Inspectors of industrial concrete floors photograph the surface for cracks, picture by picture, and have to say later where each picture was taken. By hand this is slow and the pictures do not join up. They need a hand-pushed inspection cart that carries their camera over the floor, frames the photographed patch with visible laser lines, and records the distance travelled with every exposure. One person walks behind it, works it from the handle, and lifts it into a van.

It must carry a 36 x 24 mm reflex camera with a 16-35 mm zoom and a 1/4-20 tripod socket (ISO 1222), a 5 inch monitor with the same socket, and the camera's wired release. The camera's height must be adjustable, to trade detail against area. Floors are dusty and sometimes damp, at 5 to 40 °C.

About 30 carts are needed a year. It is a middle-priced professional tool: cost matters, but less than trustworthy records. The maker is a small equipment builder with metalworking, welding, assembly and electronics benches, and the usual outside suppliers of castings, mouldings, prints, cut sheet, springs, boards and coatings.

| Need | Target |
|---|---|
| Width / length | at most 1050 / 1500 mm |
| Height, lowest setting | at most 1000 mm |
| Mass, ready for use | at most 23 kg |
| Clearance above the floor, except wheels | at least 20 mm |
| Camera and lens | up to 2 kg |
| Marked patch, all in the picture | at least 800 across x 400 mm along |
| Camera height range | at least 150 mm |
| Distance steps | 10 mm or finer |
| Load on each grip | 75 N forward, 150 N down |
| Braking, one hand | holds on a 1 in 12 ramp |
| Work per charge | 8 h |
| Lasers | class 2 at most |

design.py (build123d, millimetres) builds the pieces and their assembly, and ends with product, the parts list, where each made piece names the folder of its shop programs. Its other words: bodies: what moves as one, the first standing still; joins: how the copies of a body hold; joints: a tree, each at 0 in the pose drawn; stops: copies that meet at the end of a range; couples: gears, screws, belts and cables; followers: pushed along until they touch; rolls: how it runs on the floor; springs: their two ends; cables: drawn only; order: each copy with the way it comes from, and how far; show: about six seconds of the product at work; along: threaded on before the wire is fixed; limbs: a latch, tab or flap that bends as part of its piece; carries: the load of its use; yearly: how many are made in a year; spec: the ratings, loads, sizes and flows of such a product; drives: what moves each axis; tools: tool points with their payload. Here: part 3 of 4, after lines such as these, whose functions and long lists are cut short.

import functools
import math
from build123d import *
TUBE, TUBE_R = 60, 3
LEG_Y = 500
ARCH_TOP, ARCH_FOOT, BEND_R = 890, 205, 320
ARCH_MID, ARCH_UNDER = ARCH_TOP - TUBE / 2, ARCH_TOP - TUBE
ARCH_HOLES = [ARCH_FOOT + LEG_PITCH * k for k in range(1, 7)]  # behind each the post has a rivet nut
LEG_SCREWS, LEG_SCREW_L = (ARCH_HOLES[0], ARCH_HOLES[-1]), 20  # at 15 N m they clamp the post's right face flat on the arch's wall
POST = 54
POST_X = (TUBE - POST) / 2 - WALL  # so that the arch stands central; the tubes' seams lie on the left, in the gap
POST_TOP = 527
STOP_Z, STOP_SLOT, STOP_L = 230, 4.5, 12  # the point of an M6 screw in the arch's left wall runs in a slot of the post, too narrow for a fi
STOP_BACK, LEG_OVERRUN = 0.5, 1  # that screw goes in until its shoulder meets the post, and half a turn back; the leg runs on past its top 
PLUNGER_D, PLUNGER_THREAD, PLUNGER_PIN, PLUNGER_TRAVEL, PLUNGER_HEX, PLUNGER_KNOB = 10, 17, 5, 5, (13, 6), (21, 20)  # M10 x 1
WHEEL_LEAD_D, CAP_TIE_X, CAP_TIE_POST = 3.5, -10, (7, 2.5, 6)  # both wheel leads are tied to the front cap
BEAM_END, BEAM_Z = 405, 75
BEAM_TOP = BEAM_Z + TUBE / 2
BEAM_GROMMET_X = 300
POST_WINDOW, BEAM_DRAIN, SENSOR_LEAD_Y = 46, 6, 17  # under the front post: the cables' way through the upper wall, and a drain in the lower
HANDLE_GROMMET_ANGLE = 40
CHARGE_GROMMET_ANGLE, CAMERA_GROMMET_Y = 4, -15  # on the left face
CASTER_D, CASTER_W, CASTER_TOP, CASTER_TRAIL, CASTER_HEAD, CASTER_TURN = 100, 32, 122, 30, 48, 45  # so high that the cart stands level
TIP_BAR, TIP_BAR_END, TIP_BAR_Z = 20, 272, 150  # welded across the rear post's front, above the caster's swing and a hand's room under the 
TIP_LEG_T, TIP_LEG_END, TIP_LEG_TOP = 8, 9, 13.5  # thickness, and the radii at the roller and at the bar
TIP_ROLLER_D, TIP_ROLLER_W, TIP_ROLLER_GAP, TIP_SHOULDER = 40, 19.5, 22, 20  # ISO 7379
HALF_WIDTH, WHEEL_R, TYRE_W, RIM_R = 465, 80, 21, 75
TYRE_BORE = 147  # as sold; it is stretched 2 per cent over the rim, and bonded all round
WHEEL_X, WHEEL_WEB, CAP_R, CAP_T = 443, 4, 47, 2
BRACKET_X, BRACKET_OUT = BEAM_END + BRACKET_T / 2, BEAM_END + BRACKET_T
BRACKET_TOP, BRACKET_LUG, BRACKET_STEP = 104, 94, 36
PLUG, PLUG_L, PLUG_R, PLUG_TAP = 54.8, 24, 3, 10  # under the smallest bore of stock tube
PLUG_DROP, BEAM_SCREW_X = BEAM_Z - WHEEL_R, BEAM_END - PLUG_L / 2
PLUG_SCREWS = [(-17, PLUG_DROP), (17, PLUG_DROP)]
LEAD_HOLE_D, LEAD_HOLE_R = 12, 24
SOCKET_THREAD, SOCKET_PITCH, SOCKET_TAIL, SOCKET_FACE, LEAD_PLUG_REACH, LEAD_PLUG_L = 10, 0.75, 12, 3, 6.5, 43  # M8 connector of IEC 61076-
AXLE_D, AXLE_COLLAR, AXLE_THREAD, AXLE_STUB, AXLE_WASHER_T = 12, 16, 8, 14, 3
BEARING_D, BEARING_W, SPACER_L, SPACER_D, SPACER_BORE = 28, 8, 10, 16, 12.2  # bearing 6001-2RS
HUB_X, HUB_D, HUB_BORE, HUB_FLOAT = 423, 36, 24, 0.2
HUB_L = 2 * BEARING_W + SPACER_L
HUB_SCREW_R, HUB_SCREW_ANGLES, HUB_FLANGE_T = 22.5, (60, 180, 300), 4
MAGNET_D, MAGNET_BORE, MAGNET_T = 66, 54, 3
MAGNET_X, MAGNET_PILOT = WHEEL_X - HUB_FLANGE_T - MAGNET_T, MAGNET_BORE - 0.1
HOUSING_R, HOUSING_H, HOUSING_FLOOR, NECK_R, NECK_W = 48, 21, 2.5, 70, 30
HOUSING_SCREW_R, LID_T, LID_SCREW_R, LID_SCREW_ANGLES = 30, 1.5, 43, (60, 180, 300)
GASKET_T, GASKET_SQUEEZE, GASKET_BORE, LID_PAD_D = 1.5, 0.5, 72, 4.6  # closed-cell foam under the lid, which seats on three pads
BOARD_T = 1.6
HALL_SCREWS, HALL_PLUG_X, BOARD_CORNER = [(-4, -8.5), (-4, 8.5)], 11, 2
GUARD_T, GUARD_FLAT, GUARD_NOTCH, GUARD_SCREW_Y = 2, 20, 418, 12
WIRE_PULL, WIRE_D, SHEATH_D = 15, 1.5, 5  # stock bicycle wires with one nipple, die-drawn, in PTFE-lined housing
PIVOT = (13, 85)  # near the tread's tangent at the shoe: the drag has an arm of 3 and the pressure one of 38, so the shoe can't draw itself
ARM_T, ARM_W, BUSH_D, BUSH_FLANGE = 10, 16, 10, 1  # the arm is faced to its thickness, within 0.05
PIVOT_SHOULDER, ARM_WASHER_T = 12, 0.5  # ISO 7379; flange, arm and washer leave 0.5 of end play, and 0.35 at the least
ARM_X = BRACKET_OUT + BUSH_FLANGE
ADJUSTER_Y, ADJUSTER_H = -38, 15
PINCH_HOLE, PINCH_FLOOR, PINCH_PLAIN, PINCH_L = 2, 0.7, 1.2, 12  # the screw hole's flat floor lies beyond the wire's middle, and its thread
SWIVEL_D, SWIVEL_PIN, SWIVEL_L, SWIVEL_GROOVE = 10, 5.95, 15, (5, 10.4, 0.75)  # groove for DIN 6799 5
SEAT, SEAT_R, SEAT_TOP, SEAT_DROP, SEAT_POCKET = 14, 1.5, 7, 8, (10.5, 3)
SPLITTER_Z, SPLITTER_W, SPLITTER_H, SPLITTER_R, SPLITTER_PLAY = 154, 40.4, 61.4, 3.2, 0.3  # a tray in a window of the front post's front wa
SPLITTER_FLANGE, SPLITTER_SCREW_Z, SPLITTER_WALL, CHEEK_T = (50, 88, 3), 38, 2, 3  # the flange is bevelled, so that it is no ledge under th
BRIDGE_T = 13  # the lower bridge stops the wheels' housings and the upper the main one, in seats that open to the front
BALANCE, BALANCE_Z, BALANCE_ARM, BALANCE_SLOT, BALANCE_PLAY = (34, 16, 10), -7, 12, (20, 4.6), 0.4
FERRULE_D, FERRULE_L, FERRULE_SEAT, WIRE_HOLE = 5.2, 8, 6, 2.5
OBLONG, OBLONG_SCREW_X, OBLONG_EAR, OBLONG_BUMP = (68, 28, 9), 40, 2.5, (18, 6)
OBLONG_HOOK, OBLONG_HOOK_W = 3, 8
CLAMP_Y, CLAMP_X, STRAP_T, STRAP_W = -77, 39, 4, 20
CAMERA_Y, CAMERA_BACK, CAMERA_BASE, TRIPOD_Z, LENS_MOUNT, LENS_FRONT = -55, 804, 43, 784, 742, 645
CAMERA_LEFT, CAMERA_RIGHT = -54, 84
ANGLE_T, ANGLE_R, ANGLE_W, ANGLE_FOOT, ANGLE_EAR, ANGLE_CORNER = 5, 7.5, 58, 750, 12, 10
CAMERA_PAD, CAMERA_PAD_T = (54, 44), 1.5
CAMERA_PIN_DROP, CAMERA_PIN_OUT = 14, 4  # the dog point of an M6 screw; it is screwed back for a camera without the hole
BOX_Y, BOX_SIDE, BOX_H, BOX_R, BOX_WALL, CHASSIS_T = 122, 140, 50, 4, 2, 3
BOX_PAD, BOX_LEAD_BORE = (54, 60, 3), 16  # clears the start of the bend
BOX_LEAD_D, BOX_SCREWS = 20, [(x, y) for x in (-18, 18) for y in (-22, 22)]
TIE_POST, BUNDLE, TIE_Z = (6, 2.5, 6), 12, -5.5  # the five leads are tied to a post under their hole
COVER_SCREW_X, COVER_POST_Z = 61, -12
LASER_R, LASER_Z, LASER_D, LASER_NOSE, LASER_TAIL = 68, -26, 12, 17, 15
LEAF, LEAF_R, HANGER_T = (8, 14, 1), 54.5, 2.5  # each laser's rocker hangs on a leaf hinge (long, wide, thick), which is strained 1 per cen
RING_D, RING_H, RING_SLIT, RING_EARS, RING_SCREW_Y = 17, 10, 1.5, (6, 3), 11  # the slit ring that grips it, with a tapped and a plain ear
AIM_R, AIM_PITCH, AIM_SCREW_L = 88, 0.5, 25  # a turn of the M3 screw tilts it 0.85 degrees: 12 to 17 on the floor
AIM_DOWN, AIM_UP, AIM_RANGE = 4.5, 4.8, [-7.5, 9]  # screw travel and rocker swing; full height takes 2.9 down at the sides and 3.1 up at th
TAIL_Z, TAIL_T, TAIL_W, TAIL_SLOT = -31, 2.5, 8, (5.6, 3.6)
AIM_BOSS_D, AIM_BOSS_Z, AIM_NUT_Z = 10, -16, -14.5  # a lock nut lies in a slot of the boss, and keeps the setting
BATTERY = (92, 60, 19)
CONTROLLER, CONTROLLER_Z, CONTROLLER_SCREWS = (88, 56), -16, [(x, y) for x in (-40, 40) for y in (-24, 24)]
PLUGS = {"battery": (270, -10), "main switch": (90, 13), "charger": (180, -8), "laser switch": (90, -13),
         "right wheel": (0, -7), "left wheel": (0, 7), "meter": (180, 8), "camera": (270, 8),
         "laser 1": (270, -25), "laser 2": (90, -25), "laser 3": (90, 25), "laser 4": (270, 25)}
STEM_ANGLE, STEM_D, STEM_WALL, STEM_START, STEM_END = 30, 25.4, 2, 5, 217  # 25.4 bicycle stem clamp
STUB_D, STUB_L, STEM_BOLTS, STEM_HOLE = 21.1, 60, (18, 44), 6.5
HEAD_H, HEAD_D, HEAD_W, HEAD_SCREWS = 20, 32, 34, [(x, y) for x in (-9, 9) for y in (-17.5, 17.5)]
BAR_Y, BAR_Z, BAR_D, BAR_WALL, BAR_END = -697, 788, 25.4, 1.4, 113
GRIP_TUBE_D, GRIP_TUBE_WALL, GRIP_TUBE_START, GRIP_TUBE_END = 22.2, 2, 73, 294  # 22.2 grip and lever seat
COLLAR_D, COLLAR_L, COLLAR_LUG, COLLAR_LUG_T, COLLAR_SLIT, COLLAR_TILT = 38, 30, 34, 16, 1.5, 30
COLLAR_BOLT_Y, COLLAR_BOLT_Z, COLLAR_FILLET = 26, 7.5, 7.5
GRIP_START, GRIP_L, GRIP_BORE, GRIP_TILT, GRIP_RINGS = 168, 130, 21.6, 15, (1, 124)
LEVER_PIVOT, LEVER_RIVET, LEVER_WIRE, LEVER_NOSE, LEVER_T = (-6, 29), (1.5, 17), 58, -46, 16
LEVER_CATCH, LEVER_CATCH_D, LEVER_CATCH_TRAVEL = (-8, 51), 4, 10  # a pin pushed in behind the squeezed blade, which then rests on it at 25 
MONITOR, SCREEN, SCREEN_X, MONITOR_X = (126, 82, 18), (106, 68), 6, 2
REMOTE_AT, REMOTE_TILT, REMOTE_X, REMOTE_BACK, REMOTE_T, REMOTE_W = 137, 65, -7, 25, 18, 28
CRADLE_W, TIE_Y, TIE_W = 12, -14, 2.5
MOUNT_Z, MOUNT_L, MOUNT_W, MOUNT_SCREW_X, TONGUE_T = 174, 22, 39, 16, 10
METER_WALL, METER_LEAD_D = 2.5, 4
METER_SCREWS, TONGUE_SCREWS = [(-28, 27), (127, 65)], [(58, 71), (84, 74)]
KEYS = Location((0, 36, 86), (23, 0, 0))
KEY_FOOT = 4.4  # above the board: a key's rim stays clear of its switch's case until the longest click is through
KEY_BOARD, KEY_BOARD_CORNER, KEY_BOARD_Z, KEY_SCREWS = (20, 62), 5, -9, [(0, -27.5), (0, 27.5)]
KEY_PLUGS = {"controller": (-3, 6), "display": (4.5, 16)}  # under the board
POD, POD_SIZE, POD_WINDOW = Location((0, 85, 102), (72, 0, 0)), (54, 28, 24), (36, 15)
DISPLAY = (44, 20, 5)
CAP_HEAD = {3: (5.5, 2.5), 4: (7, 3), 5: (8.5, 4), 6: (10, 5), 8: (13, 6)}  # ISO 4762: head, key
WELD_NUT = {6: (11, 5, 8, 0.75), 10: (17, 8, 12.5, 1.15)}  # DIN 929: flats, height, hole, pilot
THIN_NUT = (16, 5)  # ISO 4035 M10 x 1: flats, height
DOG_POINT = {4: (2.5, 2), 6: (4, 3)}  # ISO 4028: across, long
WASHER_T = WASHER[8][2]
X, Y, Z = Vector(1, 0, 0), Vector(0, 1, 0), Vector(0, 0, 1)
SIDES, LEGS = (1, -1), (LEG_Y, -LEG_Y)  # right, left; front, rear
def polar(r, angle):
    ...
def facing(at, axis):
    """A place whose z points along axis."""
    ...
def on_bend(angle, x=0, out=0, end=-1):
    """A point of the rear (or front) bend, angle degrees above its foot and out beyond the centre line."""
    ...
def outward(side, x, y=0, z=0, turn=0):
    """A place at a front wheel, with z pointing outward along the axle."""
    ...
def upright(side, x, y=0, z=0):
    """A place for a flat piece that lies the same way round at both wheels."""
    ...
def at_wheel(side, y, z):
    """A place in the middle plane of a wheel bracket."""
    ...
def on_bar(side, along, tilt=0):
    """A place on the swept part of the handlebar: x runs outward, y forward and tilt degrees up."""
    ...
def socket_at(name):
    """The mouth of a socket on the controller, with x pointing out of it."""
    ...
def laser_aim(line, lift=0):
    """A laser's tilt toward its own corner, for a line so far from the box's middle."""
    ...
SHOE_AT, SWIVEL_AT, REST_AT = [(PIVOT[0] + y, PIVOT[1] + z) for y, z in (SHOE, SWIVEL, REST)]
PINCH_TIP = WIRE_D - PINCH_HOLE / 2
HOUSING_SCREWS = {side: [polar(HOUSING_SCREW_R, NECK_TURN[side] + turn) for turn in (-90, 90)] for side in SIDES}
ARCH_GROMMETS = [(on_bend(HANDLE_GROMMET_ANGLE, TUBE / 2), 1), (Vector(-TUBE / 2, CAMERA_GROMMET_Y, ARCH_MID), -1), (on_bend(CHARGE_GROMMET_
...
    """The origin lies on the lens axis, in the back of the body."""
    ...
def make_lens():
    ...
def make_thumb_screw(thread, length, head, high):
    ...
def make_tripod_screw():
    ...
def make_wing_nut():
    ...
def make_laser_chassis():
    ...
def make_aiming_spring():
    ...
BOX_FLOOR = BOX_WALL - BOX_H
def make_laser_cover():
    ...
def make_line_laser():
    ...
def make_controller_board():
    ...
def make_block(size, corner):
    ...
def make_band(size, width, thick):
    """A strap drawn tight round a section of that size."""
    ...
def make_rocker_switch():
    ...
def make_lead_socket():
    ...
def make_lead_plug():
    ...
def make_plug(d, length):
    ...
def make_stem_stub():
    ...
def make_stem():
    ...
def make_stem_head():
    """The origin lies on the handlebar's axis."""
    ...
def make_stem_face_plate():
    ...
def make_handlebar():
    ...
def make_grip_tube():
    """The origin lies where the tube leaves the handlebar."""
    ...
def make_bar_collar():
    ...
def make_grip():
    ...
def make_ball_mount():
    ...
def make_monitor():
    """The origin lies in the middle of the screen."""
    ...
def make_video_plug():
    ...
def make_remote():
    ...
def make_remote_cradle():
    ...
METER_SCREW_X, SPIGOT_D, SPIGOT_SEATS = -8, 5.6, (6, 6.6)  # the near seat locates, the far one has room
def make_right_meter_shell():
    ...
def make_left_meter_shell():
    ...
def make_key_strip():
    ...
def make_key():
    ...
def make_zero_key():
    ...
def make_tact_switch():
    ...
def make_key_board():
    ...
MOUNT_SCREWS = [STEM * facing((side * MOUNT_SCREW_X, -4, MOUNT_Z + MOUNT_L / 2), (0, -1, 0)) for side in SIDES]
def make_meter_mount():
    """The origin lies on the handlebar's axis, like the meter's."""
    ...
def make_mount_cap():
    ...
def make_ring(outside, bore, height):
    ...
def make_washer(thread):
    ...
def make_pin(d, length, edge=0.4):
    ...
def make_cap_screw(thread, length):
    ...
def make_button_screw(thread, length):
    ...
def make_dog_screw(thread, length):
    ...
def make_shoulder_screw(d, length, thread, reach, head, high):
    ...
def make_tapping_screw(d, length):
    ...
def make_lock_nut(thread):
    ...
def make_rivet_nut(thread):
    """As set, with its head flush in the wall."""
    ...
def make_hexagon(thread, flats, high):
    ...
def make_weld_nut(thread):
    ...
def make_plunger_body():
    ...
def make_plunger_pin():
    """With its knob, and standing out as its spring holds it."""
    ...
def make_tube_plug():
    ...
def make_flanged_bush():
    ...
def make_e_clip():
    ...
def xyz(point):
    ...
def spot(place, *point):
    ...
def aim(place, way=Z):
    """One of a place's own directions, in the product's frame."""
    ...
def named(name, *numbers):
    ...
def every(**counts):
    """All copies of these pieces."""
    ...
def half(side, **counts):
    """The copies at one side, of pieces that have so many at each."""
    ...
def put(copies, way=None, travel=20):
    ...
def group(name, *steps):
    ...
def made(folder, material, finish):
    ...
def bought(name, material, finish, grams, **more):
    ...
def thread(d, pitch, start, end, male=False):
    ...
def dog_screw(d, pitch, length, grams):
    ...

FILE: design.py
def joint(name, kind, on, at, axis, **more):
    return {"name": name, "type": kind, "on": on, "moves": name, "at": xyz(at), "axis": xyz(axis), **more}


def rocker_box(turn):
    """What bends with a rocker, in the chassis: its leaf from the root, and all that this carries."""
    ends = [xyz(spot(turn, *corner)) for corner in ((LEAF_R - LEAF[0] / 2 + 0.1, -RING_D, TAIL_Z - RING_H), (AIM_R + TAIL_W, RING_D, AIM_BOSS_Z - 0.5))]
    return [[pick(pair) for pair in zip(*ends)] for pick in (min, max)]


def aiming_turns(lift):
    """How far each aiming screw is turned to keep its line in place when the legs are raised."""
    tilts = [math.radians(laser_aim(line, lift) - laser_aim(line)) for _, line in LASER_LINES]
    return [360 / AIM_PITCH * (AIM_R - LEAF_R - math.copysign(CAP_HEAD[3][0] / 2, tilt)) * math.tan(tilt) for tilt in tilts]


def height_change(lift):
    """The plungers are pulled, legs and lasers move, and the plungers drop into their catches."""
    aims = {f"aiming screw {k}": turn for k, turn in enumerate(aiming_turns(lift), 1)}
    pull, drop = [{"move": {name: out for name in PLUNGER_NAMES}, "seconds": 0.2} for out in (PLUNGER_TRAVEL, 0)]
    return [pull, {"move": {"front leg": lift, "rear leg": lift, **aims}, "seconds": 0.9}, drop]


def wheel_unit_steps(side):
    out, word = side * X, SIDE_NAMES[side]
    one = lambda name: half(side, **{name: 1})
    inner, outer, (washer_in, washer_out), (nut_in, nut_out) = [half(side, **{name: 2}) for name in ("Bearing_inner_ring", "Bearing_outer_ring", "Axle_washer", "Axle_nut")]
    hub = group(f"{word} hub", put(one("Hub")), put([inner[0], outer[0]], -out), put(one("Bearing_spacer"), out, 30), put([inner[1], outer[1]], out),
                put(one("Encoder_magnet_ring"), -out, 30))
    wheel = group(f"{word} wheel", put(one("Wheel")), put(one("Tyre"), out, 30))
    lid = group(f"{word} lid", put(one("Housing_lid")), put(one("Lid_gasket"), -out), put(one("Felt_seal"), out))
    arm = group(f"{word} brake arm", put(one("Brake_arm")), put(one("Arm_bush"), -out), put(one("Brake_shoe"), out), put(one("Spring_seat"), -out),
                put(one("Shoe_screw"), -out, 40), put(one("Wire_swivel"), -out), put(one("Swivel_clip"), Z, 12), put(one("Pinch_screw"), -out))
    unit = group(f"{word} wheel unit", put(one("Wheel_bracket")), put(one("Beam_plug"), -out), put(half(side, Plug_screw=2), -out, 40),
                 put(one("Axle"), out, 55), put(washer_in, -out), put(nut_in, -out), put(one("Lead_socket"), -out),
                 put(one("Sensor_housing"), out, 50), put(half(side, Housing_screw=2), out, 50), put(one("Hall_board"), out, 30), put(half(side, Hall_board_screw=2), out),
                 put(f"@{word} lid", out, 30), put(half(side, Lid_screw=3), out),
                 put(one("Spring_guide_screw"), Z), put(one("Return_spring"), Z, 10), put(f"@{word} brake arm", out, 30), put(one("Arm_washer"), out), put(one("Arm_pivot_screw"), out, 30),
                 put(one("Rest_screw"), -out, 25), put(one("Barrel_adjuster"), Z), put(f"@{word} hub", out, 45), put(washer_out, out), put(nut_out, out),
                 put(f"@{word} wheel", out, 30), put(half(side, Wheel_screw=3), out, 30), put(one("Wheel_cap"), out),
                 put(f"{word.title()} guard-1", Z), put(half(side, Guard_screw=2), Z), put(one("Lead_plug"), -out))
    screws = half(side, Beam_screw=4)
    return [hub, wheel, lid, arm, unit, put(f"@{word} wheel unit", out, 80), put(screws[:2], -Y), put(screws[2:], -Z)]


def frame_steps():
    nuts, lift = every(Leg_rivet_nut=2 * len(ARCH_HOLES)), POST_TOP - ARCH_FOOT + 15
    return [
        put("Crossbeam-1"), put("Front post-1", Z), put(nuts[:len(ARCH_HOLES)], X), put(named("Rivet nut", 5, 6), Y), put("Rivet nut-7", -Y),
        group("front cap", put("Post cap-1"), {"put": ["Cap tie-1"], "in_place": "tied"}), put("@front cap", Z, 35),
        put(every(Membrane_grommet=2), -Y), *wheel_unit_steps(1), *wheel_unit_steps(-1),
        group("arch", put("Arch-1"), put("Stem stub-1", aim(STEM), TUBE + 10), put(every(Weld_nut=2), -X), put(every(Plunger_weld_nut=2), Y), put(every(Rivet_nut=4), -Z),
              put("Open grommet-1", X), put(["Open grommet-2", "Membrane grommet-3"], -X)),
        put("@arch", Z, lift),
        group("rear leg", put("Rear post-1"), put("Caster plate-1", -Z), put("Tip bar-1", Y), *[put(half(side, Tip_leg=1), side * X) for side in SIDES],
              put(nuts[len(ARCH_HOLES):], X), put("Post cap-2", Z, 35),
              *[step for side in SIDES for step in (put(half(side, Tip_roller=1), side * X, 30), put(half(side, Tip_roller_screw=1), side * X, 40))],
              put(every(Caster_head=1, Caster_fork=1, Caster_wheel=1, Caster_tread=1), -Z, 30)),
        put("@rear leg", -Z, lift), put(every(Leg_stop_screw=2), -X),
        *[step for k, name in enumerate(PLUNGER_NAMES, 1) for step in (
            group(name, put([f"Plunger body-{k}", f"Plunger pin-{k}"]), put(f"Plunger lock nut-{k}", -Y, 25)), put(f"@{name}", Y))],
        put(every(Leg_washer=4), X), put(every(Leg_screw=4), X, 25),
        put("Splitter frame-1", Y, POST), put(every(Splitter_screw=2), Y), put("Balance bar-1", Y, POST), put("Pinch screw-3", Y, POST),
        put("Splitter lid-1", Y, POST), put(every(Splitter_lid_screw=2), Y, POST),
        {"put": ["Oblong cover-1"], "path": [[OBLONG_HOOK + 0.2, 0, 0], [0, -10, 0]]}, put("Oblong screw-1", -Y)]


def handle_steps():
    up, keys, screen = aim(STEM, Y), aim(BAR * KEYS), aim(SCREEN_AT)
    outboard = {side: aim(on_bar(side, 0), X) for side in SIDES}
    steps = [
        put("Stem-1", aim(STEM), 70), put(every(Stem_bolt=2), X, 40), put(every(Stem_nut=2), -X),
        put("Stem head-1", aim(STEM), 30), put("Head pinch screw-1", -up), put("Stem plug-1", aim(STEM)),
        put("Handlebar-1", -Z, 30), put("Stem face plate-1", -Z), put(every(Face_plate_screw=4), -Z),
        group("monitor mount", put("Monitor mount-1"), put("Monitor mount screw-1", aim(BALL_MOUNT, -Y))), put("@monitor mount", outboard[1], 40)]
    for side, place in zip(SIDES, COLLARS):
        steps += [put(half(side, Bar_collar=1), outboard[side]), put(half(side, Grip_tube=1), outboard[side], 60), put(half(side, Collar_lock_screw=1), aim(place, -side * X)),
                  put(half(side, Collar_bolt=2), aim(place, -side * X), 30), put(half(side, Collar_nut=2), aim(place, side * X))]
    return steps + [
        put(every(Lever_body=1, Lever_blade=1, Lever_pivot=1, Lever_rivet=1, Lever_catch=1), outboard[-1], 180), put("Lever screw-1", aim(LEVER), 30), put("Barrel adjuster-3", aim(LEVER, -X), 12),
        put("Remote cradle-1", outboard[1], 180), put("Cradle screw-1", aim(REMOTE, -Y), 25), put("Cradle nut-1", aim(REMOTE, Y), 10),
        put(["Shutter remote-1", "Shutter button-1"], aim(REMOTE)), {"put": ["Remote tie-1", "Loop tie-1"], "in_place": "tied"},
        *[put(half(side, Grip=1, Grip_ring=2), outboard[side], GRIP_L + 10) for side in SIDES],
        put(["Monitor-1", "Monitor screen-1"], aim(BALL_MOUNT, Y), 10), put("Video plug-1", aim(VIDEO_PLUG), 10),
        group("key board", put("Key board-1"), put(every(Key_switch=5, Key_switch_button=5), keys, 10), put(KEY_CAPS, keys, 10), put("Key strip-1", keys, 15),
              put(every(Key_board_screw=2), -keys, 10)),
        group("meter", put("Right meter shell-1"), put("@key board", -X, 30), put("Meter display-1", -X, 30), {"put": ["Stop tie-1"], "in_place": "tied"},
              put("Meter mount-1", -X, 30), put("Left meter shell-1", -X, 30), put(every(Meter_screw=4), -X, 40)),
        put("@meter", up, 40), put("Mount cap-1", -up), put(every(Mount_screw=2), -up)]


def payload_steps():
    lasers = [step for k, place in enumerate(LASERS, 1) for step in (put(f"Line laser-{k}", aim(place, -Z), 30), put(f"Ring screw-{k}", aim(place, X), 12))]
    aimers = [put([f"Aiming nut-{k}", f"Aiming spring-{k}"], aim(place, X), 12) for k, place in enumerate(CORNERS, 1)]
    return [
        group("laser chassis", put("Laser chassis-1"), *aimers, put(every(Aiming_screw=4), -Z, 30), *lasers),
        put("@laser chassis", -Z), put(every(Chassis_screw=4), -Z, 30), {"put": ["Lead tie-1"], "in_place": "tied"},
        put("Controller board-1", -Z, 30), put(every(Controller_screw=4), -Z),
        group("laser cover", put("Laser cover-1"), put("Battery-1", Z, 50), {"put": ["Battery strap-1"], "in_place": "tied"}, put(["Main switch-1", "Laser switch-1"], aim(BOX, Y))),
        put("@laser cover", -Z, BOX_H), put(every(Cover_screw=2), -Z, 50), put("Charging plug-1", -Z),
        group("camera plate", put("Camera plate-1"), put("Camera pad-1", Y), put("Camera pin-1", -Y)),
        put("Clamp strap-1", Z), put(every(Clamp_washer=2), Z), put(every(Clamp_bolt=2), Z, 90), put(every(Clamp_sleeve=2), -Z, 80), put("@camera plate", -Z, 30), put(every(Wing_nut=2), -Z),
        {"put": ["Camera-1", "Lens-1"], "path": [[0, 5, 0], [0, 0, -70]]}, put("Tripod screw-1", -Y)]


SIDE_NAMES = {1: "right", -1: "left"}
CLAMP_NAMES = [f"{leg} {level} screw" for leg in ("front", "rear") for level in ("lower", "upper")]
PLUNGER_NAMES = ["front plunger", "rear plunger"]
POSTS, M8_PITCH = ["Front post-1", "Rear post-1"], 1.25
SCREW_OUT, AIM_TURNS = 360 * LEG_SCREW_L / M8_PITCH, [360 * travel / AIM_PITCH for travel in (-AIM_DOWN, AIM_UP)]
STEEL, ALLOY, SHEET_ALLOY, STAINLESS = "mild steel S235", "aluminium 6061-T6", "aluminium 5052-H32", "stainless steel 304"
STRONG_STEEL = "structural steel S355"
WHITE, YELLOW, BLACK, BLACK_ALLOY = "#f1ebea paint", "#f2b705 plastic", "black plastic", "black anodised"
CASTER_UNIT = "swivel castor 100 x 32, 122 high, with M12 x 25 stem and double ball race, 80 kg"
LEVER_UNIT, GRIP_UNIT = "tricycle brake lever for a 22.2 bar, with return spring and parking catch", "ergonomic bicycle grip for a 22.2 bar, with lock rings"
CAMERA_UNIT = "reflex camera 36 x 24 with 16-35 mm f/2.8 zoom and its own battery"
MONITOR_UNIT, REMOTE_UNIT = "5 inch HDMI field monitor with its own clip-on battery", "wired shutter release with 1 m lead"
PLUNGER_UNIT = "index plunger M10x1, pin 5, travel 5, no rest position"
STEM_UNIT = "bicycle stem head for a 25.4 stem and a 25.4 bar"
KEY_UNIT, KEY_CAPS = "surface-mount tact switch, 6 square, 5 high, 3.5 N, 12 V 50 mA", ["Zero key-1", *every(Key=4)]


def on(body, *points):
    return [(body, Vector(xyz(point))) for point in points]


def cable(d, finish, *stretches):
    stations = [station for stretch in stretches for station in stretch]
    points = [point for _, point in stations]
    ahead = [b - a for a, b in zip(points, points[1:])]
    ways = [(a + b).normalized() for a, b in zip(ahead[:1] + ahead, ahead + ahead[-1:])]
    return {"d": d, "finish": finish, "through": [[body, xyz(point), xyz(way)] for (body, point), way in zip(stations, ways)]}


def along_bend(first, last, x, out, end=-1):
    return [on_bend(angle, x, out, end) for angle in range(first, last + (1 if last > first else -1), 15 if last > first else -15)]


def through_grommet(out, turn):
    """Into the arch by the grommet near the stem."""
    return [on_bend(HANDLE_GROMMET_ANGLE + turn, x, out) for x in (TUBE / 2 + 6, TUBE / 2 - 5)]


def to_plug(name, lane):
    """Down through the arch's underside, over the controller's back, and round its edge into a socket."""
    mouth, aside = CONTROLLER_AT * socket_at(name), math.copysign(10, PLUGS[name][1])
    way = (spot(mouth, 0, aside, 0) - BOX.position).project_to_plane(Plane.XY).normalized()
    return [(lane[0], BOX_Y + lane[1], ARCH_UNDER + 5), (lane[0], BOX_Y + lane[1], ARCH_UNDER - 6), spot(BOX, 0, 0, -12) + 14 * way,
            spot(mouth, 0, aside, -11), spot(mouth, 10, aside / 2, -6), spot(mouth, 4, 0, -0.5), spot(mouth, -3, 0, 0)]


def brake_cables():
    """For the front leg's travel the main housing leaves the outside of both bends, and its loop at the lever feeds through the open grommet."""
    lower, upper, x, seat = -SPLITTER_H / 2, SPLITTER_ROOM / 2, SHEATH_X, ADJUSTER_H - FERRULE_L
    sheath = [*on("arch", *[spot(LEVER, LEVER_NOSE - out, LEVER_WIRE, 0) for out in (seat, ADJUSTER_H + 8)], *LEVER_LOOP,
                  *[on_bend(HANDLE_GROMMET_ANGLE + turn, TUBE / 2 + out, -4) for turn, out in ((-1.6, 8), (1.6, -10))], on_bend(HANDLE_GROMMET_ANGLE + 8, x, 0),
                  *along_bend(60, 90, x, SHEATH_OUT), *along_bend(90, 30, x, SHEATH_OUT, 1), on_bend(15, x, 10, 1), on_bend(0, x / 2, 0, 1)),
              *on("front axle", (0, LEG_Y, POST_TOP - 150), *[spot(SPLIT, 0, 0, upper + BRIDGE_T + z) for z in (20, -FERRULE_L)])]
    cables = [cable(SHEATH_D, "white plastic", sheath),
              cable(WIRE_D, "stainless steel", on("brake lever", spot(LEVER, -14, LEVER_WIRE, 0)), sheath, on("front axle", spot(SPLIT, 0, 0, upper)), on("balance bar", BALANCE_AT))]
    for side in SIDES:
        arm = side * BALANCE_ARM
        sheath = on("front axle", spot(SPLIT, arm, 0, lower + FERRULE_L),
                    *[spot(SPLIT, arm + side * (BRANCH_R - along), 0, lower - down) for angle in (0, 30, 60, 90) for along, down in [polar(BRANCH_R, angle)]],
                    *[(side * (BEAM_GROMMET_X - along), LEG_Y - TUBE / 2 + y, BEAM_Z) for along, y in BEAM_SWEEP], *WHEEL_LOOPS[side],
                    *[at_wheel(side, ADJUSTER_Y, BRACKET_LUG + z) for z in (ADJUSTER_H + 3, seat)])
        cables += [cable(SHEATH_D, "white plastic", sheath),
                   cable(WIRE_D, "stainless steel", on("balance bar", spot(BALANCE_AT, arm, 0, BALANCE[2] / 2)), sheath, on("front axle", at_wheel(side, ADJUSTER_Y, BRACKET_LUG - 10)),
                         on(f"{SIDE_NAMES[side]} brake arm", at_wheel(side, *SWIVEL_AT)))]
    wrap = [*zip(OPEN_WRAP[::2], OPEN_WRAP[1::2]), WHEEL_LOOPS[-1][-4:]]  # on the left loop; its first turns lie open
    return cables + [cable(SHEATH_D + 2, "black plastic", on("front axle", *points)) for points in wrap]

def wheel_leads(side, hall, socket, plug):
    """A short tail joins Hall board and socket. From its plug the long lead has a loop in the beam, so that the wheel unit comes out before it is unplugged.
    Both long leads are tied to the post's cap; above it they are coiled into one another, and stretch with the leg's travel."""
    x, steps, tie = side * WHEEL_LEAD_D / 2, 6 * COIL_TURNS, CAP_TIE.position
    coil = [on_bend(COIL_FROM + COIL_SPAN * k / steps, COIL_X + across, out, 1) for k in range(steps + 1) for across, out in [polar(COIL_R, 60 * k + 90 - 90 * side)]]
    loop = [(side * (LOOP_X - 2 * k + along), LEG_Y + y, BEAM_Z + k - 20) for k in range(7) for along, y in [polar(LOOP_R, 90 + 60 * k)]]
    return [cable(3, "black rubber", on("front axle", spot(hall, HALL_PLUG_X - 4, 0, -2.5), spot(hall, -8, 0, -3.5), outward(side, BRACKET_OUT + 4, 0, -LEAD_HOLE_R),
                                        spot(socket, 0, 0, -SOCKET_TAIL - 3))),
            cable(WHEEL_LEAD_D, "black rubber",
                  on("front axle", *[spot(plug, 0, 0, LEAD_PLUG_L + out) for out in (-12, 8)], *loop, *[(side * along + x, LEG_Y + y, BEAM_Z + z) for along, y, z in LEAD_SWEEP],
                     *[(x, LEG_Y - SENSOR_LEAD_Y, z) for z in (BEAM_TOP - 4, SPLITTER_Z + SPLITTER_H)], (tie.X + x, LEG_Y - SENSOR_LEAD_Y / 2, POST_TOP - 220),
                     *[tie + Vector(x, 0, z) for z in (-20, 12)]),
                  on("arch", on_bend(5, tie.X + x, SENSOR_LEAD_Y - 5, 1), *coil, *along_bend(45, 90, x, SENSOR_LEAD_Y - 3, 1), (x, BOX_Y + 20, ARCH_MID),
                     *to_plug(f"{SIDE_NAMES[side]} wheel", (x, 4))))]


def handle_cables():
    socket = lambda z: [(CAMERA_LEFT - out, CAMERA_Y + 10, z) for out in (12, 0)]
    side_exit = lambda y: [(x, CAMERA_GROMMET_Y + y, ARCH_MID) for x in (5 - TUBE / 2, -TUBE / 2 - 6)]
    charge_exit = [on_bend(CHARGE_GROMMET_ANGLE, x) for x in (5 - TUBE / 2, -TUBE / 2 - 4)]
    return [
        cable(METER_LEAD_D, "black rubber", on("arch", spot(KEY_BOARD_AT, *KEY_PLUGS["controller"], -2.5), *[spot(BAR, -2, y, z) for y, z in ((60, 80), (84, 84), (105, 82), (127, 76))], spot(NOSE, 0, 0, -8), spot(NOSE, 0, 0, 6),
                                    *METER_LOOP, *through_grommet(4, 0.5), on_bend(HANDLE_GROMMET_ANGLE + 5, 8, 6), *along_bend(60, 90, 0, 6), (0, BOX_Y - 25, ARCH_MID),
                                    *to_plug("meter", (3, -3)))),
        cable(10, "black plastic", on("arch", *METER_LOOP[2:])),  # spiral wrap
        cable(2, "black rubber", on("arch", spot(KEY_BOARD_AT, *KEY_PLUGS["display"], -1.5), spot(BAR, 6, 78, 85), spot(BAR * POD, 6, -8, -15), spot(BAR * POD, 6, 0, -METER_WALL - DISPLAY[2]))),
        cable(4, "black rubber", on("arch", spot(VIDEO_PLUG, 0, 9, 10), spot(VIDEO_PLUG, 0, 25, 10), *VIDEO_LOOP, *through_grommet(1, -0.9), on_bend(HANDLE_GROMMET_ANGLE + 4, 0, -3),
                                    *along_bend(60, 90, -8, -3), (-8, CAMERA_GROMMET_Y - 24, ARCH_MID), *side_exit(-4), (-70, CAMERA_GROMMET_Y - 15, 825), *socket(VIDEO_SOCKET))),
        cable(3, "black rubber", on("arch", *to_plug("camera", (-1, -4.5))[::-1], (-4, BOX_Y - 25, ARCH_MID - 8), (-8, CAMERA_GROMMET_Y + 24, ARCH_MID), *side_exit(4),
                                    TRIGGER_FORK, *socket(RELEASE_SOCKET))),
        cable(2, "black rubber", on("arch", TRIGGER_FORK, (-80, CAMERA_Y + 22, 785), *socket(SYNC_SOCKET))),
        cable(3, "black rubber", on("arch", *[spot(REMOTE, REMOTE_X, y, REMOTE_BACK + REMOTE_T / 2) for y in (-68, -78)], *REMOTE_LOOP, *socket(RELEASE_SOCKET))),
        cable(4, "black rubber", on("arch", *to_plug("charger", (-4, -1))[::-1], (-8, BOX_Y - 25, ARCH_MID + 8), (-18, BOX_Y - 70, ARCH_MID + 16), *along_bend(90, 15, -18, 16),
                                    on_bend(CHARGE_GROMMET_ANGLE + 3, -10), *charge_exit, *CHARGE_LOOP, spot(CHARGE_PLUG, 0, 0, 15), CHARGE_PLUG))]


def box_wires():
    """Three wires from the battery (plus, minus, thermistor), and two from each switch and laser, to its plug on the controller. Those on the cover have a loop, so that it comes down before they are unplugged."""
    wires, battery = [], CONTROLLER_AT * socket_at("battery")
    for pole, colour in ((-1.5, "red plastic"), (0, "black plastic"), (1.5, "yellow plastic")):
        wires.append(cable(1.2, colour, on("arch", *[spot(BOX, x, y, z + pole) for x, y, z in BATTERY_LOOP], spot(battery, 6, pole, 0), spot(battery, -3, pole, 0))))
    for pole, colour in ((-1, "red plastic"), (1, "black plastic")):
        ends = {}
        for name, place in zip(("main switch", "laser switch"), SWITCHES):
            ends[name] = [spot(place, 2.5 + 2.5 * pole, 0, -16.5), *[spot(place, *polar(12 + pole, 30 + 60 * k), -24 - 2 * k) for k in range(-1, 5)]]
        for k, place in enumerate(LASERS, 1):
            ends[f"laser {k}"] = [spot(place, 0, pole, LASER_TAIL), spot(place, -3, pole, LASER_TAIL + 4)]
        for name, points in ends.items():
            mouth = CONTROLLER_AT * socket_at(name)
            past_hanger = [spot(mouth, 17, pole + math.copysign(6, PLUGS[name][1]), -9)] if name[-1].isdigit() else []
            wires.append(cable(1.2, colour, on("arch", *points, *past_hanger, spot(mouth, 6, pole, 0), spot(mouth, -3, pole, 0))))
    return wires


BATTERY_LOOP = [(-27, -BATTERY[1] / 2, -38), (-20, -46, -39), (2, -55, -39), (21, -50, -34), (18, -52, -22), (0, -60, -19), (-8, -50, -19), (6, -42, -20)]
BRANCH_R, BEAM_SWEEP, LOOP_X, LOOP_R = 50, [(150, 36), (70, 41), (30, 30), (6, 9), (-2.5, -7)], 220, 17
LEAD_SWEEP = [(80, SENSOR_LEAD_Y, -14), (32, 8, -14), (7, -11, 0)]  # under the brake housings, and up behind the splitter
LEVER_LOOP = [(-10, -708, 728), (45, -698, 707), LOOP_TIE.position, (95, -618, 640), (100, -574, 623), (92, -515, 614), (78, -474, 632), (66, -452, 678), (54, -440, 718)]
OPEN_WRAP = [(-420, 312, 134), (-424, 314, 140), (-428, 316, 146), (-431, 319, 153), (-434, 322, 159), (-437, 326, 166)]
WHEEL_LOOPS = {1: [(316, 432, 70), (345, 402, 78), (375, 378, 121), (398, 368, 177), (408, 392, 213), (411, 440, 222)],
               -1: [(-318, 413, 79), (-350, 348, 88), (-385, 314, 101), *OPEN_WRAP, (-440, 331, 173), (-442, 369, 205), (-428, 417, 218), (-414, 450, 214)]}
METER_LOOP = [(18, -524, 828), (45, -545, 790), (60, -566, 755), (66, -545, 724), (70, -505, 714), (68, -468, 724), (54, -434, 746)]
VIDEO_LOOP = [(30, -500, 850), (20, -435, 845), (50, -398, 822), (70, -387, 780), (58, -410, 748)]
REMOTE_LOOP = [(116, -742, 708), (100, -706, 704), *[spot(LOOP_TIE, 4, 0, z) for z in (-12, 4)], (55, -605, 627), (0, -555, 588), (-38, -528, 568), (-46, -471, 570),
               (-48, -420, 640), (-36, -355, 695), (0, -321, 732), (20, -275, 752), (26, -200, 757), (38, -135, 781), (26, -114, 802), (-15, -112, 808), (-55, -106, 800), (-72, -75, 780)]
TRIGGER_FORK = (-76, CAMERA_GROMMET_Y - 5, 820)
VIDEO_SOCKET, RELEASE_SOCKET, SYNC_SOCKET = 785, 772, 761  # heights on the camera's left side
SHEATH_X, SHEATH_OUT, COIL_R, COIL_X, COIL_TURNS, COIL_FROM, COIL_SPAN = 10, 21, 12, -12, 5, 20, 15
CHARGE_LOOP = [(-45, -LEG_Y - 8, 545), (-37, -LEG_Y - 15, 500), (-36, -LEG_Y - 17, 290), (-34, -LEG_Y - 34, 195)]


if __name__ == "__main__":
    def copies(piece, places):
        return [place * piece for place in places]

    assembly = Compound(children=[
        BEAM * make_crossbeam(),  # Crossbeam-1
        Pos(POST_X, LEG_Y, 0) * make_front_post(),  # Front post-1
        Pos(0, 0, 0) * make_arch(),  # Arch-1
        Pos(POST_X, -LEG_Y, 0) * make_rear_post(),  # Rear post-1
        *copies(make_post_cap(), POST_CAPS),  # Post cap
        CAP_TIE * Pos(0, CAP_TIE_POST[1] / 2, 0) * make_band((2 * WHEEL_LEAD_D, WHEEL_LEAD_D + CAP_TIE_POST[1]), TIE_W, 1),  # Cap tie-1
        *copies(make_rivet_nut(8), [facing((POST_X + POST / 2, y, z), X) for y in LEGS for z in ARCH_HOLES]),  # Leg rivet nut
        *copies(make_cap_screw(8, LEG_SCREW_L), [facing((TUBE / 2 + WASHER_T, y, z), X) for y, z in LEG_CLAMPS]),  # Leg screw
        *copies(make_washer(8), [facing((TUBE / 2, y, z), X) for y, z in LEG_CLAMPS]),  # Leg washer
        *copies(make_weld_nut(6), [facing((-TUBE / 2, y, STOP_Z), -X) for y in LEGS]),  # Weld nut
        *copies(make_dog_screw(6, STOP_L), [facing((POST_X - POST / 2 - STOP_BACK + DOG_POINT[6][1] - STOP_L, y, STOP_Z), -X) for y in LEGS]),  # Leg stop screw
        *copies(make_weld_nut(PLUNGER_D), PLUNGER_SEATS),  # Plunger weld nut
        *copies(make_hexagon(PLUNGER_D, *THIN_NUT), [place * Pos(0, 0, WELD_NUT[PLUNGER_D][1]) for place in PLUNGER_SEATS]),  # Plunger lock nut
        *copies(make_plunger_body(), PLUNGERS),  # Plunger body
        *copies(make_plunger_pin(), PLUNGERS),  # Plunger pin
        Pos(POST_X, -LEG_Y, CASTER_TOP) * make_caster_plate(),  # Caster plate-1
        CASTER * make_caster_head(),  # Caster head-1
        CASTER * make_caster_fork(),  # Caster fork-1
        CASTER_AXLE * make_caster_wheel(),  # Caster wheel-1
        CASTER_AXLE * make_caster_tread(),  # Caster tread-1
        Pos(0, (POST + TIP_BAR) / 2 - LEG_Y, TIP_BAR_Z) * make_tip_bar(),  # Tip bar-1
        *copies(make_tip_leg(), [upright(side, TIP_BAR_END + TIP_LEG_T / 2, *TIP_AXIS) for side in SIDES]),  # Tip leg
        *copies(make_tip_roller(), TIP_ROLLERS),  # Tip roller
        *copies(make_shoulder_screw(8, TIP_SHOULDER, 6, 11, 13, 5.5), TIP_ROLLERS),  # Tip roller screw
        *copies(make_grommet(6), [*BEAM_GROMMETS, facing(ARCH_GROMMETS[2][0], -X)]),  # Membrane grommet
        *copies(make_grommet(19), [facing(at, way * X) for at, way in ARCH_GROMMETS[:2]]),  # Open grommet

        *copies(make_beam_plug(), [upright(side, BEAM_END - PLUG_L / 2) for side in SIDES]),  # Beam plug
        *copies(make_button_screw(5, 10), [BEAM * facing((side * BEAM_SCREW_X, *at), way) for side in SIDES for at, way in BEAM_SCREWS]),  # Beam screw
        *copies(make_lead_socket(), LEAD_SOCKETS),  # Lead socket
        *copies(make_lead_plug(), LEAD_PLUGS),  # Lead plug
        *copies(make_wheel_bracket(), [upright(side, BRACKET_X) for side in SIDES]),  # Wheel bracket
        *copies(make_cap_screw(5, 35), [outward(side, BEAM_END - PLUG_L, *at) * Rot(180, 0, 0) for side in SIDES for at in PLUG_SCREWS]),  # Plug screw
        *copies(make_axle(), [outward(side, BRACKET_OUT) for side in SIDES]),  # Axle
        *copies(make_ring(AXLE_COLLAR, 8.4, AXLE_WASHER_T), [outward(side, x) for side in SIDES for x in (BEAM_END - PLUG_L - AXLE_WASHER_T, HUB_X + HUB_L)]),  # Axle washer
        *copies(make_lock_nut(8), [place for side in SIDES for place in (outward(side, BEAM_END - PLUG_L - AXLE_WASHER_T) * Rot(180, 0, 0), outward(side, HUB_X + HUB_L + AXLE_WASHER_T))]),  # Axle nut
        *copies(make_ring(17.1, AXLE_D, BEARING_W), BEARINGS),  # Bearing inner ring
        *copies(make_ring(BEARING_D, 17.2, BEARING_W), BEARINGS),  # Bearing outer ring
        *copies(make_bearing_spacer(), [outward(side, HUB_X + BEARING_W) for side in SIDES]),  # Bearing spacer
        *copies(make_hub(), [place * Pos(0, 0, HUB_X - WHEEL_X) for place in WHEELS]),  # Hub
        *copies(make_ring(MAGNET_D, MAGNET_BORE, MAGNET_T), [outward(side, MAGNET_X) for side in SIDES]),  # Encoder magnet ring
        *copies(make_wheel(), WHEELS),  # Wheel
        *copies(make_button_screw(4, 10), [place * Pos(*polar(HUB_SCREW_R, a), WHEEL_WEB) for place in WHEELS for a in HUB_SCREW_ANGLES]),  # Wheel screw
        *copies(make_tyre(), [outward(side, HALF_WIDTH - TYRE_W) for side in SIDES]),  # Tyre
        *copies(make_wheel_cap(), [outward(side, HALF_WIDTH - CAP_T) for side in SIDES]),  # Wheel cap
        *copies(make_sensor_housing(), HOUSINGS),  # Sensor housing
        *copies(make_button_screw(4, 10), [outward(side, BRACKET_OUT + HOUSING_FLOOR, *at) for side in SIDES for at in HOUSING_SCREWS[side]]),  # Housing screw
        *copies(make_hall_board(), HALLS),  # Hall board
        *copies(make_tapping_screw(2.2, 6.5), [place * Pos(x, y, BOARD_T) for place in HALLS for x, y in HALL_SCREWS]),  # Hall board screw
        *copies(make_housing_lid(), [place * Pos(0, 0, HOUSING_H) for place in HOUSINGS]),  # Housing lid
        *copies(make_lid_gasket(), [place * Pos(0, 0, HOUSING_H - GASKET_T) for place in HOUSINGS]),  # Lid gasket
        *copies(make_felt_seal(), [place * Pos(0, 0, HOUSING_H + LID_T) for place in HOUSINGS]),  # Felt seal
        *copies(make_tapping_screw(2.2, 6.5), [place * Pos(*polar(LID_SCREW_R, a), HOUSING_H + LID_T) for place in HOUSINGS for a in LID_SCREW_ANGLES]),  # Lid screw
        Pos(HALF_WIDTH, LEG_Y, WHEEL_R + BRACKET_TOP) * make_right_guard(),  # Right guard-1
        Pos(-HALF_WIDTH, LEG_Y, WHEEL_R + BRACKET_TOP) * make_left_guard(),  # Left guard-1
        *copies(make_button_screw(4, 8), [at_wheel(side, y, BRACKET_TOP + GUARD_T) for side in SIDES for y in (-GUARD_SCREW_Y, GUARD_SCREW_Y)]),  # Guard screw

        *copies(make_brake_arm(), [upright(side, ARM_X + ARM_T / 2, *PIVOT) for side in SIDES]),  # Brake arm
        *copies(make_flanged_bush(), [outward(side, BRACKET_OUT, *PIVOT) for side in SIDES]),  # Arm bush
        *copies(make_ring(15, 8.2, ARM_WASHER_T), [outward(side, BRACKET_OUT + PIVOT_SHOULDER - ARM_WASHER_T, *PIVOT) for side in SIDES]),  # Arm washer
        *copies(make_shoulder_screw(8, PIVOT_SHOULDER, 6, 11, 13, 5.5), [outward(side, BRACKET_OUT, *PIVOT) for side in SIDES]),  # Arm pivot screw
        *copies(make_button_screw(6, 20), [outward(side, BEAM_END, *REST_AT) * Rot(180, 0, 0) for side in SIDES]),  # Rest screw
        *copies(make_brake_shoe(), [outward(side, ARM_X + ARM_T, *SHOE_AT) for side in SIDES]),  # Brake shoe
        *copies(make_spring_seat(), [at_wheel(side, *SHOE_AT) for side in SIDES]),  # Spring seat
        *copies(make_cap_screw(6, 35), [outward(side, ARM_X - SEAT, *SHOE_AT) * Rot(180, 0, 0) for side in SIDES]),  # Shoe screw
        *copies(make_return_spring(), [at_wheel(side, SHOE_AT[0], BRACKET_STEP) for side in SIDES]),  # Return spring
        *copies(make_cap_screw(4, 6), [at_wheel(side, SHOE_AT[0], BRACKET_STEP) for side in SIDES]),  # Spring guide screw
        *copies(make_wire_swivel(), SWIVELS),  # Wire swivel
        *copies(make_e_clip(), [place * Pos(0, 0, SWIVEL_GROOVE[1]) * Rot(0, 0, 180) for place in SWIVELS]),  # Swivel clip
        *copies(make_dog_screw(4, PINCH_L), [*[place * facing((0, 0, SWIVEL_WIRE - PINCH_TIP - PINCH_L), -Z) for place in SWIVELS], BALANCE_AT * facing((0, PINCH_TIP + PINCH_L, 0), Y)]),  # Pinch screw
        *copies(make_barrel_adjuster(), [*[at_wheel(side, ADJUSTER_Y, BRACKET_LUG) for side in SIDES], LEVER * facing((LEVER_NOSE, LEVER_WIRE, 0), -X)]),  # Barrel adjuster
        SPLIT * make_splitter_frame(),  # Splitter frame-1
        BALANCE_AT * make_balance_bar(),  # Balance bar-1
        *copies(make_button_screw(4, 16), [SPLIT * place * Pos(0, 0, SPLITTER_FLANGE[2]) for place in SPLITTER_NUTS]),  # Splitter screw
        SPLIT * make_splitter_lid(),  # Splitter lid-1
        *copies(make_tapping_screw(2.9, 19), [SPLIT * place for place in SPLITTER_LID_SCREWS]),  # Splitter lid screw
        OBLONG_AT * make_oblong_cover(),  # Oblong cover-1
        OBLONG_AT * Pos(OBLONG_SCREW_X, 0, OBLONG_EAR) * make_button_screw(4, 16),  # Oblong screw-1
        LEVER * make_lever_body(),  # Lever body-1
        LEVER * make_lever_blade(),  # Lever blade-1
        LEVER * Pos(*LEVER_CATCH, LEVER_T / 2 + LEVER_CATCH_TRAVEL + 0.2) * make_lever_catch(),  # Lever catch-1
        LEVER * Pos(*LEVER_PIVOT) * make_lever_rivet(5),  # Lever pivot-1
        LEVER * Pos(*LEVER_RIVET) * make_lever_rivet(3),  # Lever rivet-1
        LEVER * Pos(1, -19.5, 24) * make_cap_screw(5, 25),  # Lever screw-1

        Pos(0, CLAMP_Y, ARCH_TOP) * make_clamp_strap(),  # Clamp strap-1
        *copies(make_clamp_sleeve(), [Pos(side * CLAMP_X, CLAMP_Y, ARCH_UNDER) for side in SIDES]),  # Clamp sleeve
        *copies(make_washer(8), [Pos(side * CLAMP_X, CLAMP_Y, CLAMP_TOP) for side in SIDES]),  # Clamp washer
        *copies(make_cap_screw(8, 80), [Pos(side * CLAMP_X, CLAMP_Y, CLAMP_TOP + WASHER_T) for side in SIDES]),  # Clamp bolt
        *copies(make_wing_nut(), [Pos(side * CLAMP_X, CLAMP_Y, ARCH_UNDER - ANGLE_T) * Rot(180, 0, 110) for side in SIDES]),  # Wing nut
        Pos(0, CLAMP_Y, ARCH_UNDER) * make_camera_plate(),  # Camera plate-1
        TRIPOD * Pos(0, 0, -CAMERA_PAD_T) * make_camera_pad(),  # Camera pad-1
        TRIPOD * Pos(0, -CAMERA_PIN_DROP, 10 - CAMERA_PIN_OUT) * make_dog_screw(6, 10),  # Camera pin-1
        TRIPOD * Pos(0, 0, ANGLE_T) * make_tripod_screw(),  # Tripod screw-1
        Pos(0, CAMERA_Y, CAMERA_BACK) * make_camera(),  # Camera-1
        Pos(0, CAMERA_Y, LENS_MOUNT) * make_lens(),  # Lens-1

        CHASSIS * make_laser_chassis(),  # Laser chassis-1
        *copies(make_rivet_nut(4), [*[facing((x, BOX_Y + y, ARCH_UNDER), -Z) for x, y in BOX_SCREWS], *[SPLIT * place for place in SPLITTER_NUTS], BEAM * OBLONG_NUT]),  # Rivet nut
        *copies(make_button_screw(4, 16), [facing((x, BOX_Y + y, ARCH_UNDER - BOX_PAD[2] - CHASSIS_T), -Z) for x, y in BOX_SCREWS]),  # Chassis screw
        BOX * Pos(0, (TIE_REACH - BUNDLE / 2) / 2, TIE_Z) * make_band((BUNDLE, TIE_REACH + BUNDLE / 2), TIE_W, 1),  # Lead tie-1
        *copies(make_line_laser(), LASERS),  # Line laser
        *copies(make_tapping_screw(2.9, 9.5), [place * RING_SCREW for place in LASERS]),  # Ring screw
        *copies(make_lock_nut(3), [place * Pos(AIM_R, 0, AIM_NUT_Z) for place in CORNERS]),  # Aiming nut
        *copies(make_aiming_spring(), [place * Pos(AIM_R, 0, TAIL_Z + TAIL_T) for place in CORNERS]),  # Aiming spring
        *copies(make_cap_screw(3, AIM_SCREW_L), [place * facing((AIM_R, 0, TAIL_Z), -Z) for place in CORNERS]),  # Aiming screw
        CONTROLLER_AT * make_controller_board(),  # Controller board-1
        *copies(make_tapping_screw(2.9, 9.5), [BOX * facing((x, y, CONTROLLER_Z - BOARD_T), -Z) for x, y in CONTROLLER_SCREWS]),  # Controller screw
        BOX * make_laser_cover(),  # Laser cover-1
        *copies(make_tapping_screw(2.9, 9.5), [BOX * facing((side * COVER_SCREW_X, 0, COVER_POST_Z - 2.5), -Z) for side in SIDES]),  # Cover screw
        BOX * Pos(0, 0, BOX_FLOOR) * make_block(BATTERY, 2),  # Battery-1
        BOX * Pos(0, 0, (BATTERY[2] + BOX_WALL) / 2 - BOX_H) * Rot(0, 90, 0) * make_band((BATTERY[2] + BOX_WALL, BATTERY[1]), 12, 1.2),  # Battery strap-1
        SWITCHES[0] * make_rocker_switch(),  # Main switch-1
        SWITCHES[1] * make_rocker_switch(),  # Laser switch-1
        CHARGE_PLUG * make_plug(10, 34),  # Charging plug-1

        STEM * make_stem_stub(),  # Stem stub-1
        STEM * make_stem(),  # Stem-1
        STEM * Pos(0, 0, STEM_END) * make_tube_plug(),  # Stem plug-1
        *copies(make_cap_screw(6, 35), [STEM * facing((STEM_D / 2, 0, z), X) for z in STEM_BOLTS]),  # Stem bolt
        *copies(make_lock_nut(6), [STEM * facing((-STEM_D / 2, 0, z), -X) for z in STEM_BOLTS]),  # Stem nut
        BAR * make_stem_head(),  # Stem head-1
        HEAD * facing((-23, -7, 0), -Y) * make_cap_screw(5, 14),  # Head pinch screw-1
        BAR * make_stem_face_plate(),  # Stem face plate-1
        *copies(make_cap_screw(5, 14), [BAR * facing((x, y, -8), -Z) for x, y in HEAD_SCREWS]),  # Face plate screw
        BAR * make_handlebar(),  # Handlebar-1
        *copies(make_grip_tube(), COLLARS),  # Grip tube
        *copies(make_bar_collar(), COLLARS),  # Bar collar
        *copies(make_cap_screw(5, 25), [place * facing((-side * COLLAR_LUG_T / 2, COLLAR_BOLT_Y, z), -side * X) for side, place in zip(SIDES, COLLARS) for z in (-COLLAR_BOLT_Z, COLLAR_BOLT_Z)]),  # Collar bolt
        *copies(make_lock_nut(5), [place * facing((side * COLLAR_LUG_T / 2, COLLAR_BOLT_Y, z), side * X) for side, place in zip(SIDES, COLLARS) for z in (-COLLAR_BOLT_Z, COLLAR_BOLT_Z)]),  # Collar nut
        *copies(make_thumb_screw(5, 10, 11, 4), [place * facing((-side * COLLAR_D / 2, 0, COLLAR_BOLT_Z), -side * X) for side, place in zip(SIDES, COLLARS)]),  # Collar lock screw
        *copies(make_grip(), GRIPS),  # Grip
        *copies(make_ring(31, 25, 4), [place * facing((along, 0, 0), X) for place in GRIPS for along in GRIP_RINGS]),  # Grip ring
        BALL_MOUNT * make_ball_mount(),  # Monitor mount-1
        BALL_MOUNT * facing((0, -6.5, -BAR_D / 2 - 8.5), -Y) * make_cap_screw(4, 12),  # Monitor mount screw-1
        SCREEN_AT * make_monitor(),  # Monitor-1
        SCREEN_AT * Pos(0, 0, -1) * make_block((*SCREEN, 0.8), 0.2),  # Monitor screen-1
        VIDEO_PLUG * make_video_plug(),  # Video plug-1
        REMOTE * make_remote_cradle(),  # Remote cradle-1
        REMOTE * facing((0, -6.5, -GRIP_TUBE_D / 2 - 8.5), -Y) * make_cap_screw(4, 20),  # Cradle screw-1
        REMOTE * facing((0, 6.5, -GRIP_TUBE_D / 2 - 8.5), Y) * make_lock_nut(4),  # Cradle nut-1
        REMOTE * Pos(REMOTE_X, 0, REMOTE_BACK) * make_remote(),  # Shutter remote-1
        REMOTE * Pos(REMOTE_X, 18, REMOTE_BACK + REMOTE_T - 2) * make_pin(12, 4, 0.8),  # Shutter button-1
        REMOTE * Pos(REMOTE_X, TIE_Y, REMOTE_BACK + REMOTE_T / 2 - 2) * Rot(90, 0, 0) * make_band((REMOTE_W, REMOTE_T + 4), TIE_W, 1),  # Remote tie-1
        LOOP_TIE * Pos(1.5, 0, 0) * make_band((SHEATH_D + 3, SHEATH_D), TIE_W, 1),  # Loop tie-1

        BAR * make_meter_mount(),  # Meter mount-1
        STEM * Pos(0, 0, MOUNT_Z) * make_mount_cap(),  # Mount cap-1
        *copies(make_tapping_screw(2.9, 13), MOUNT_SCREWS),  # Mount screw
        BAR * make_right_meter_shell(),  # Right meter shell-1
        BAR * make_left_meter_shell(),  # Left meter shell-1

        *copies(make_tapping_screw(2.9, 19), [BAR * facing((METER_SCREW_X, y, z), -X) for y, z in METER_SCREWS + TONGUE_SCREWS]),  # Meter screw
        BAR * POD * Pos(0, 0, -METER_WALL - DISPLAY[2]) * make_block(DISPLAY, 0.5),  # Meter display-1
        NOSE * Pos(0, 0, -METER_WALL - TIE_W / 2 - 0.2) * make_band((METER_LEAD_D, METER_LEAD_D), TIE_W, 1),  # Stop tie-1
        BAR * KEYS * make_key_strip(),  # Key strip-1
        KEY_BOARD_AT * make_key_board(),  # Key board-1
        *copies(make_tapping_screw(2.2, 6.5), [KEY_BOARD_AT * facing(at, -Z) for at in KEY_SCREWS]),  # Key board screw
        *copies(make_tact_switch(), KEY_SWITCHES),  # Key switch
        *copies(make_pin(3.5, 2.5, 0.1), [place * Pos(0, 0, 2.5) for place in KEY_SWITCHES]),  # Key switch button
        KEY_SWITCHES[0] * Pos(0, 0, KEY_FOOT) * make_zero_key(),  # Zero key-1
        *copies(make_key(), [place * Pos(0, 0, KEY_FOOT) for place in KEY_SWITCHES[1:]]),  # Key
    ])

product = {
    "name": "Laser line marking floor inspection cart",
    "yearly": 30,
    "pieces": {
        "Arch": made("arch", STEEL, WHITE),
        "Crossbeam": made("crossbeam", STEEL, WHITE),
        "Front post": made("front_post", STEEL, WHITE),
        "Rear post": made("rear_post", STAINLESS, "stainless steel"),
        "Post cap": made("post_cap", "PA12", BLACK),
        "Caster plate": made("caster_plate", STAINLESS, "stainless steel"),
        "Tip bar": made("tip_bar", STAINLESS, "stainless steel"),
        "Tip leg": made("tip_leg", STAINLESS, "stainless steel"),
        "Tip roller": made("tip_roller", "PA12", BLACK),
        "Beam plug": made("beam_plug", ALLOY, "aluminium"),
        "Wheel bracket": made("wheel_bracket", ALLOY, "aluminium"),
        "Axle": made("axle", "stainless steel 303", "stainless steel"),
        "Bearing spacer": made("bearing_spacer", "stainless steel 303", "stainless steel"),
        "Hub": made("hub", ALLOY, "aluminium"),
        "Wheel": made("wheel", "PA12", YELLOW),
        "Wheel cap": made("wheel_cap", "PA12", BLACK),
        "Sensor housing": made("sensor_housing", "PA12", YELLOW),
        "Housing lid": made("housing_lid", SHEET_ALLOY, "#f2b705 paint"),
        "Lid gasket": made("lid_gasket", "foam", "black foam"),
        "Felt seal": made("felt_seal", "felt", "grey felt"),
        "Hall board": made("hall_board", "FR4", "green"),
        "Right guard": made("right_guard", STEEL, WHITE),
        "Left guard": made("left_guard", STEEL, WHITE),
        "Brake arm": made("brake_arm", ALLOY, "aluminium"),
        "Brake shoe": made("brake_shoe", ALLOY, "aluminium"),
        "Wire swivel": made("wire_swivel", "stainless steel 303", "stainless steel"),
        "Spring seat": made("spring_seat", ALLOY, "aluminium"),
        "Return spring": made("return_spring", STAINLESS, "stainless steel"),
        "Splitter frame": made("splitter_frame", "PA12", BLACK),
        "Splitter lid": made("splitter_lid", "PA12", BLACK),
        "Balance bar": made("balance_bar", "stainless steel 303", "stainless steel"),
        "Oblong cover": made("oblong_cover", "PA12", BLACK),
        "Clamp strap": made("clamp_strap", STRONG_STEEL, WHITE),
        "Clamp sleeve": made("clamp_sleeve", ALLOY, WHITE),
        "Camera plate": made("camera_plate", SHEET_ALLOY, "grey paint"),
        "Camera pad": made("camera_pad", "rubber", "black rubber"),
        "Laser chassis": made("laser_chassis", "PA12", BLACK),
        "Laser cover": made("laser_cover", "PA12", BLACK),
        "Aiming spring": made("aiming_spring", STAINLESS, "stainless steel"),
        "Controller board": made("controller_board", "FR4", "green"),
        "Stem stub": made("stem_stub", STEEL, WHITE),
        "Stem": made("stem", ALLOY, BLACK_ALLOY),
        "Handlebar": made("handlebar", ALLOY, BLACK_ALLOY),
        "Grip tube": made("grip_tube", ALLOY, BLACK_ALLOY),
        "Bar collar": made("bar_collar", ALLOY, "aluminium"),
        "Remote cradle": made("remote_cradle", "PA12", BLACK),
        "Meter mount": made("meter_mount", "PA12", "white plastic"),
        "Mount cap": made("mount_cap", "PA12", "white plastic"),
        "Right meter shell": made("right_meter_shell", "PA12", BLACK),
        "Left meter shell": made("left_meter_shell", "PA12", BLACK),
        "Key strip": made("key_strip", "PA12", YELLOW),
        "Key": made("key", "PA12", "grey plastic"),
        "Zero key": made("zero_key", "PA12", "red plastic"),
        "Key board": made("key_board", "FR4", "green"),

        "Caster head": bought(CASTER_UNIT, "zinc steel", "zinc steel", 70, threads=[thread(12, 1.75, (0, 0, 0), (0, 0, 25), True)]),
        "Caster fork": bought(CASTER_UNIT, "zinc steel", "zinc steel", 120),
        "Caster wheel": bought(CASTER_UNIT, "PP", "#6f7890 plastic", 55),
        "Caster tread": bought(CASTER_UNIT, "polyurethane rubber", "#5a3030 rubber", 55),
        "Membrane grommet": bought("membrane grommet, 36 flange, for a 25 mm hole in 2 mm", "rubber", "black rubber", 5),
        "Open grommet": bought("open rubber grommet, 19 bore, 36 flange, for a 25 mm hole in 2 mm", "rubber", "black rubber", 5),
        "Axle washer": bought("hardened washer 8.4 x 16 x 3", "hardened steel", "zinc steel", 3.4),
        "Bearing inner ring": {"bought": "BEARING 6001"},
        "Bearing outer ring": {"bought": "BEARING 6001"},
        "Encoder magnet ring": bought("bonded ferrite encoder ring 66 x 54 x 3, 50 poles on its face", "ferrite", "dark grey", 12),
        "Tyre": bought(f"solid measuring-wheel tyre 160 x 21, free bore {TYRE_BORE} for a 150 rim", "rubber", "black rubber", 60),
        "Arm bush": bought("dry-running plastic flange bush, 8 bore, 10 outside, 10 long", "filled pa6 with solid lubricant", "dark grey plastic", 0.55),
        "Arm washer": bought("nylon thrust washer 8.2 x 15 x 0.5", "PA6", "white plastic", 0.1),
        "Tip roller screw": bought("shoulder screw 8 x 20, M6, ISO 7379, 12.9", "alloy steel 12.9", "zinc steel", 14.9, threads=[thread(6, 1, (0, 0, 0), (0, 0, -11), True)]),
        "Arm pivot screw": bought("shoulder screw 8 x 12, M6, ISO 7379, 12.9", "alloy steel 12.9", "zinc steel", 11.9, threads=[thread(6, 1, (0, 0, 0), (0, 0, -11), True)]),
        "Pinch screw": dog_screw(4, 0.7, PINCH_L, 0.8),
        "Camera pin": dog_screw(6, 1, 10, 1.2),
        "Leg stop screw": dog_screw(6, 1, STOP_L, 1.6),
        "Weld nut": bought("hexagon weld nut M6, DIN 929", "mild steel", WHITE, 3, threads=[thread(6, 1, (0, 0, 0), (0, 0, WELD_NUT[6][1]))]),
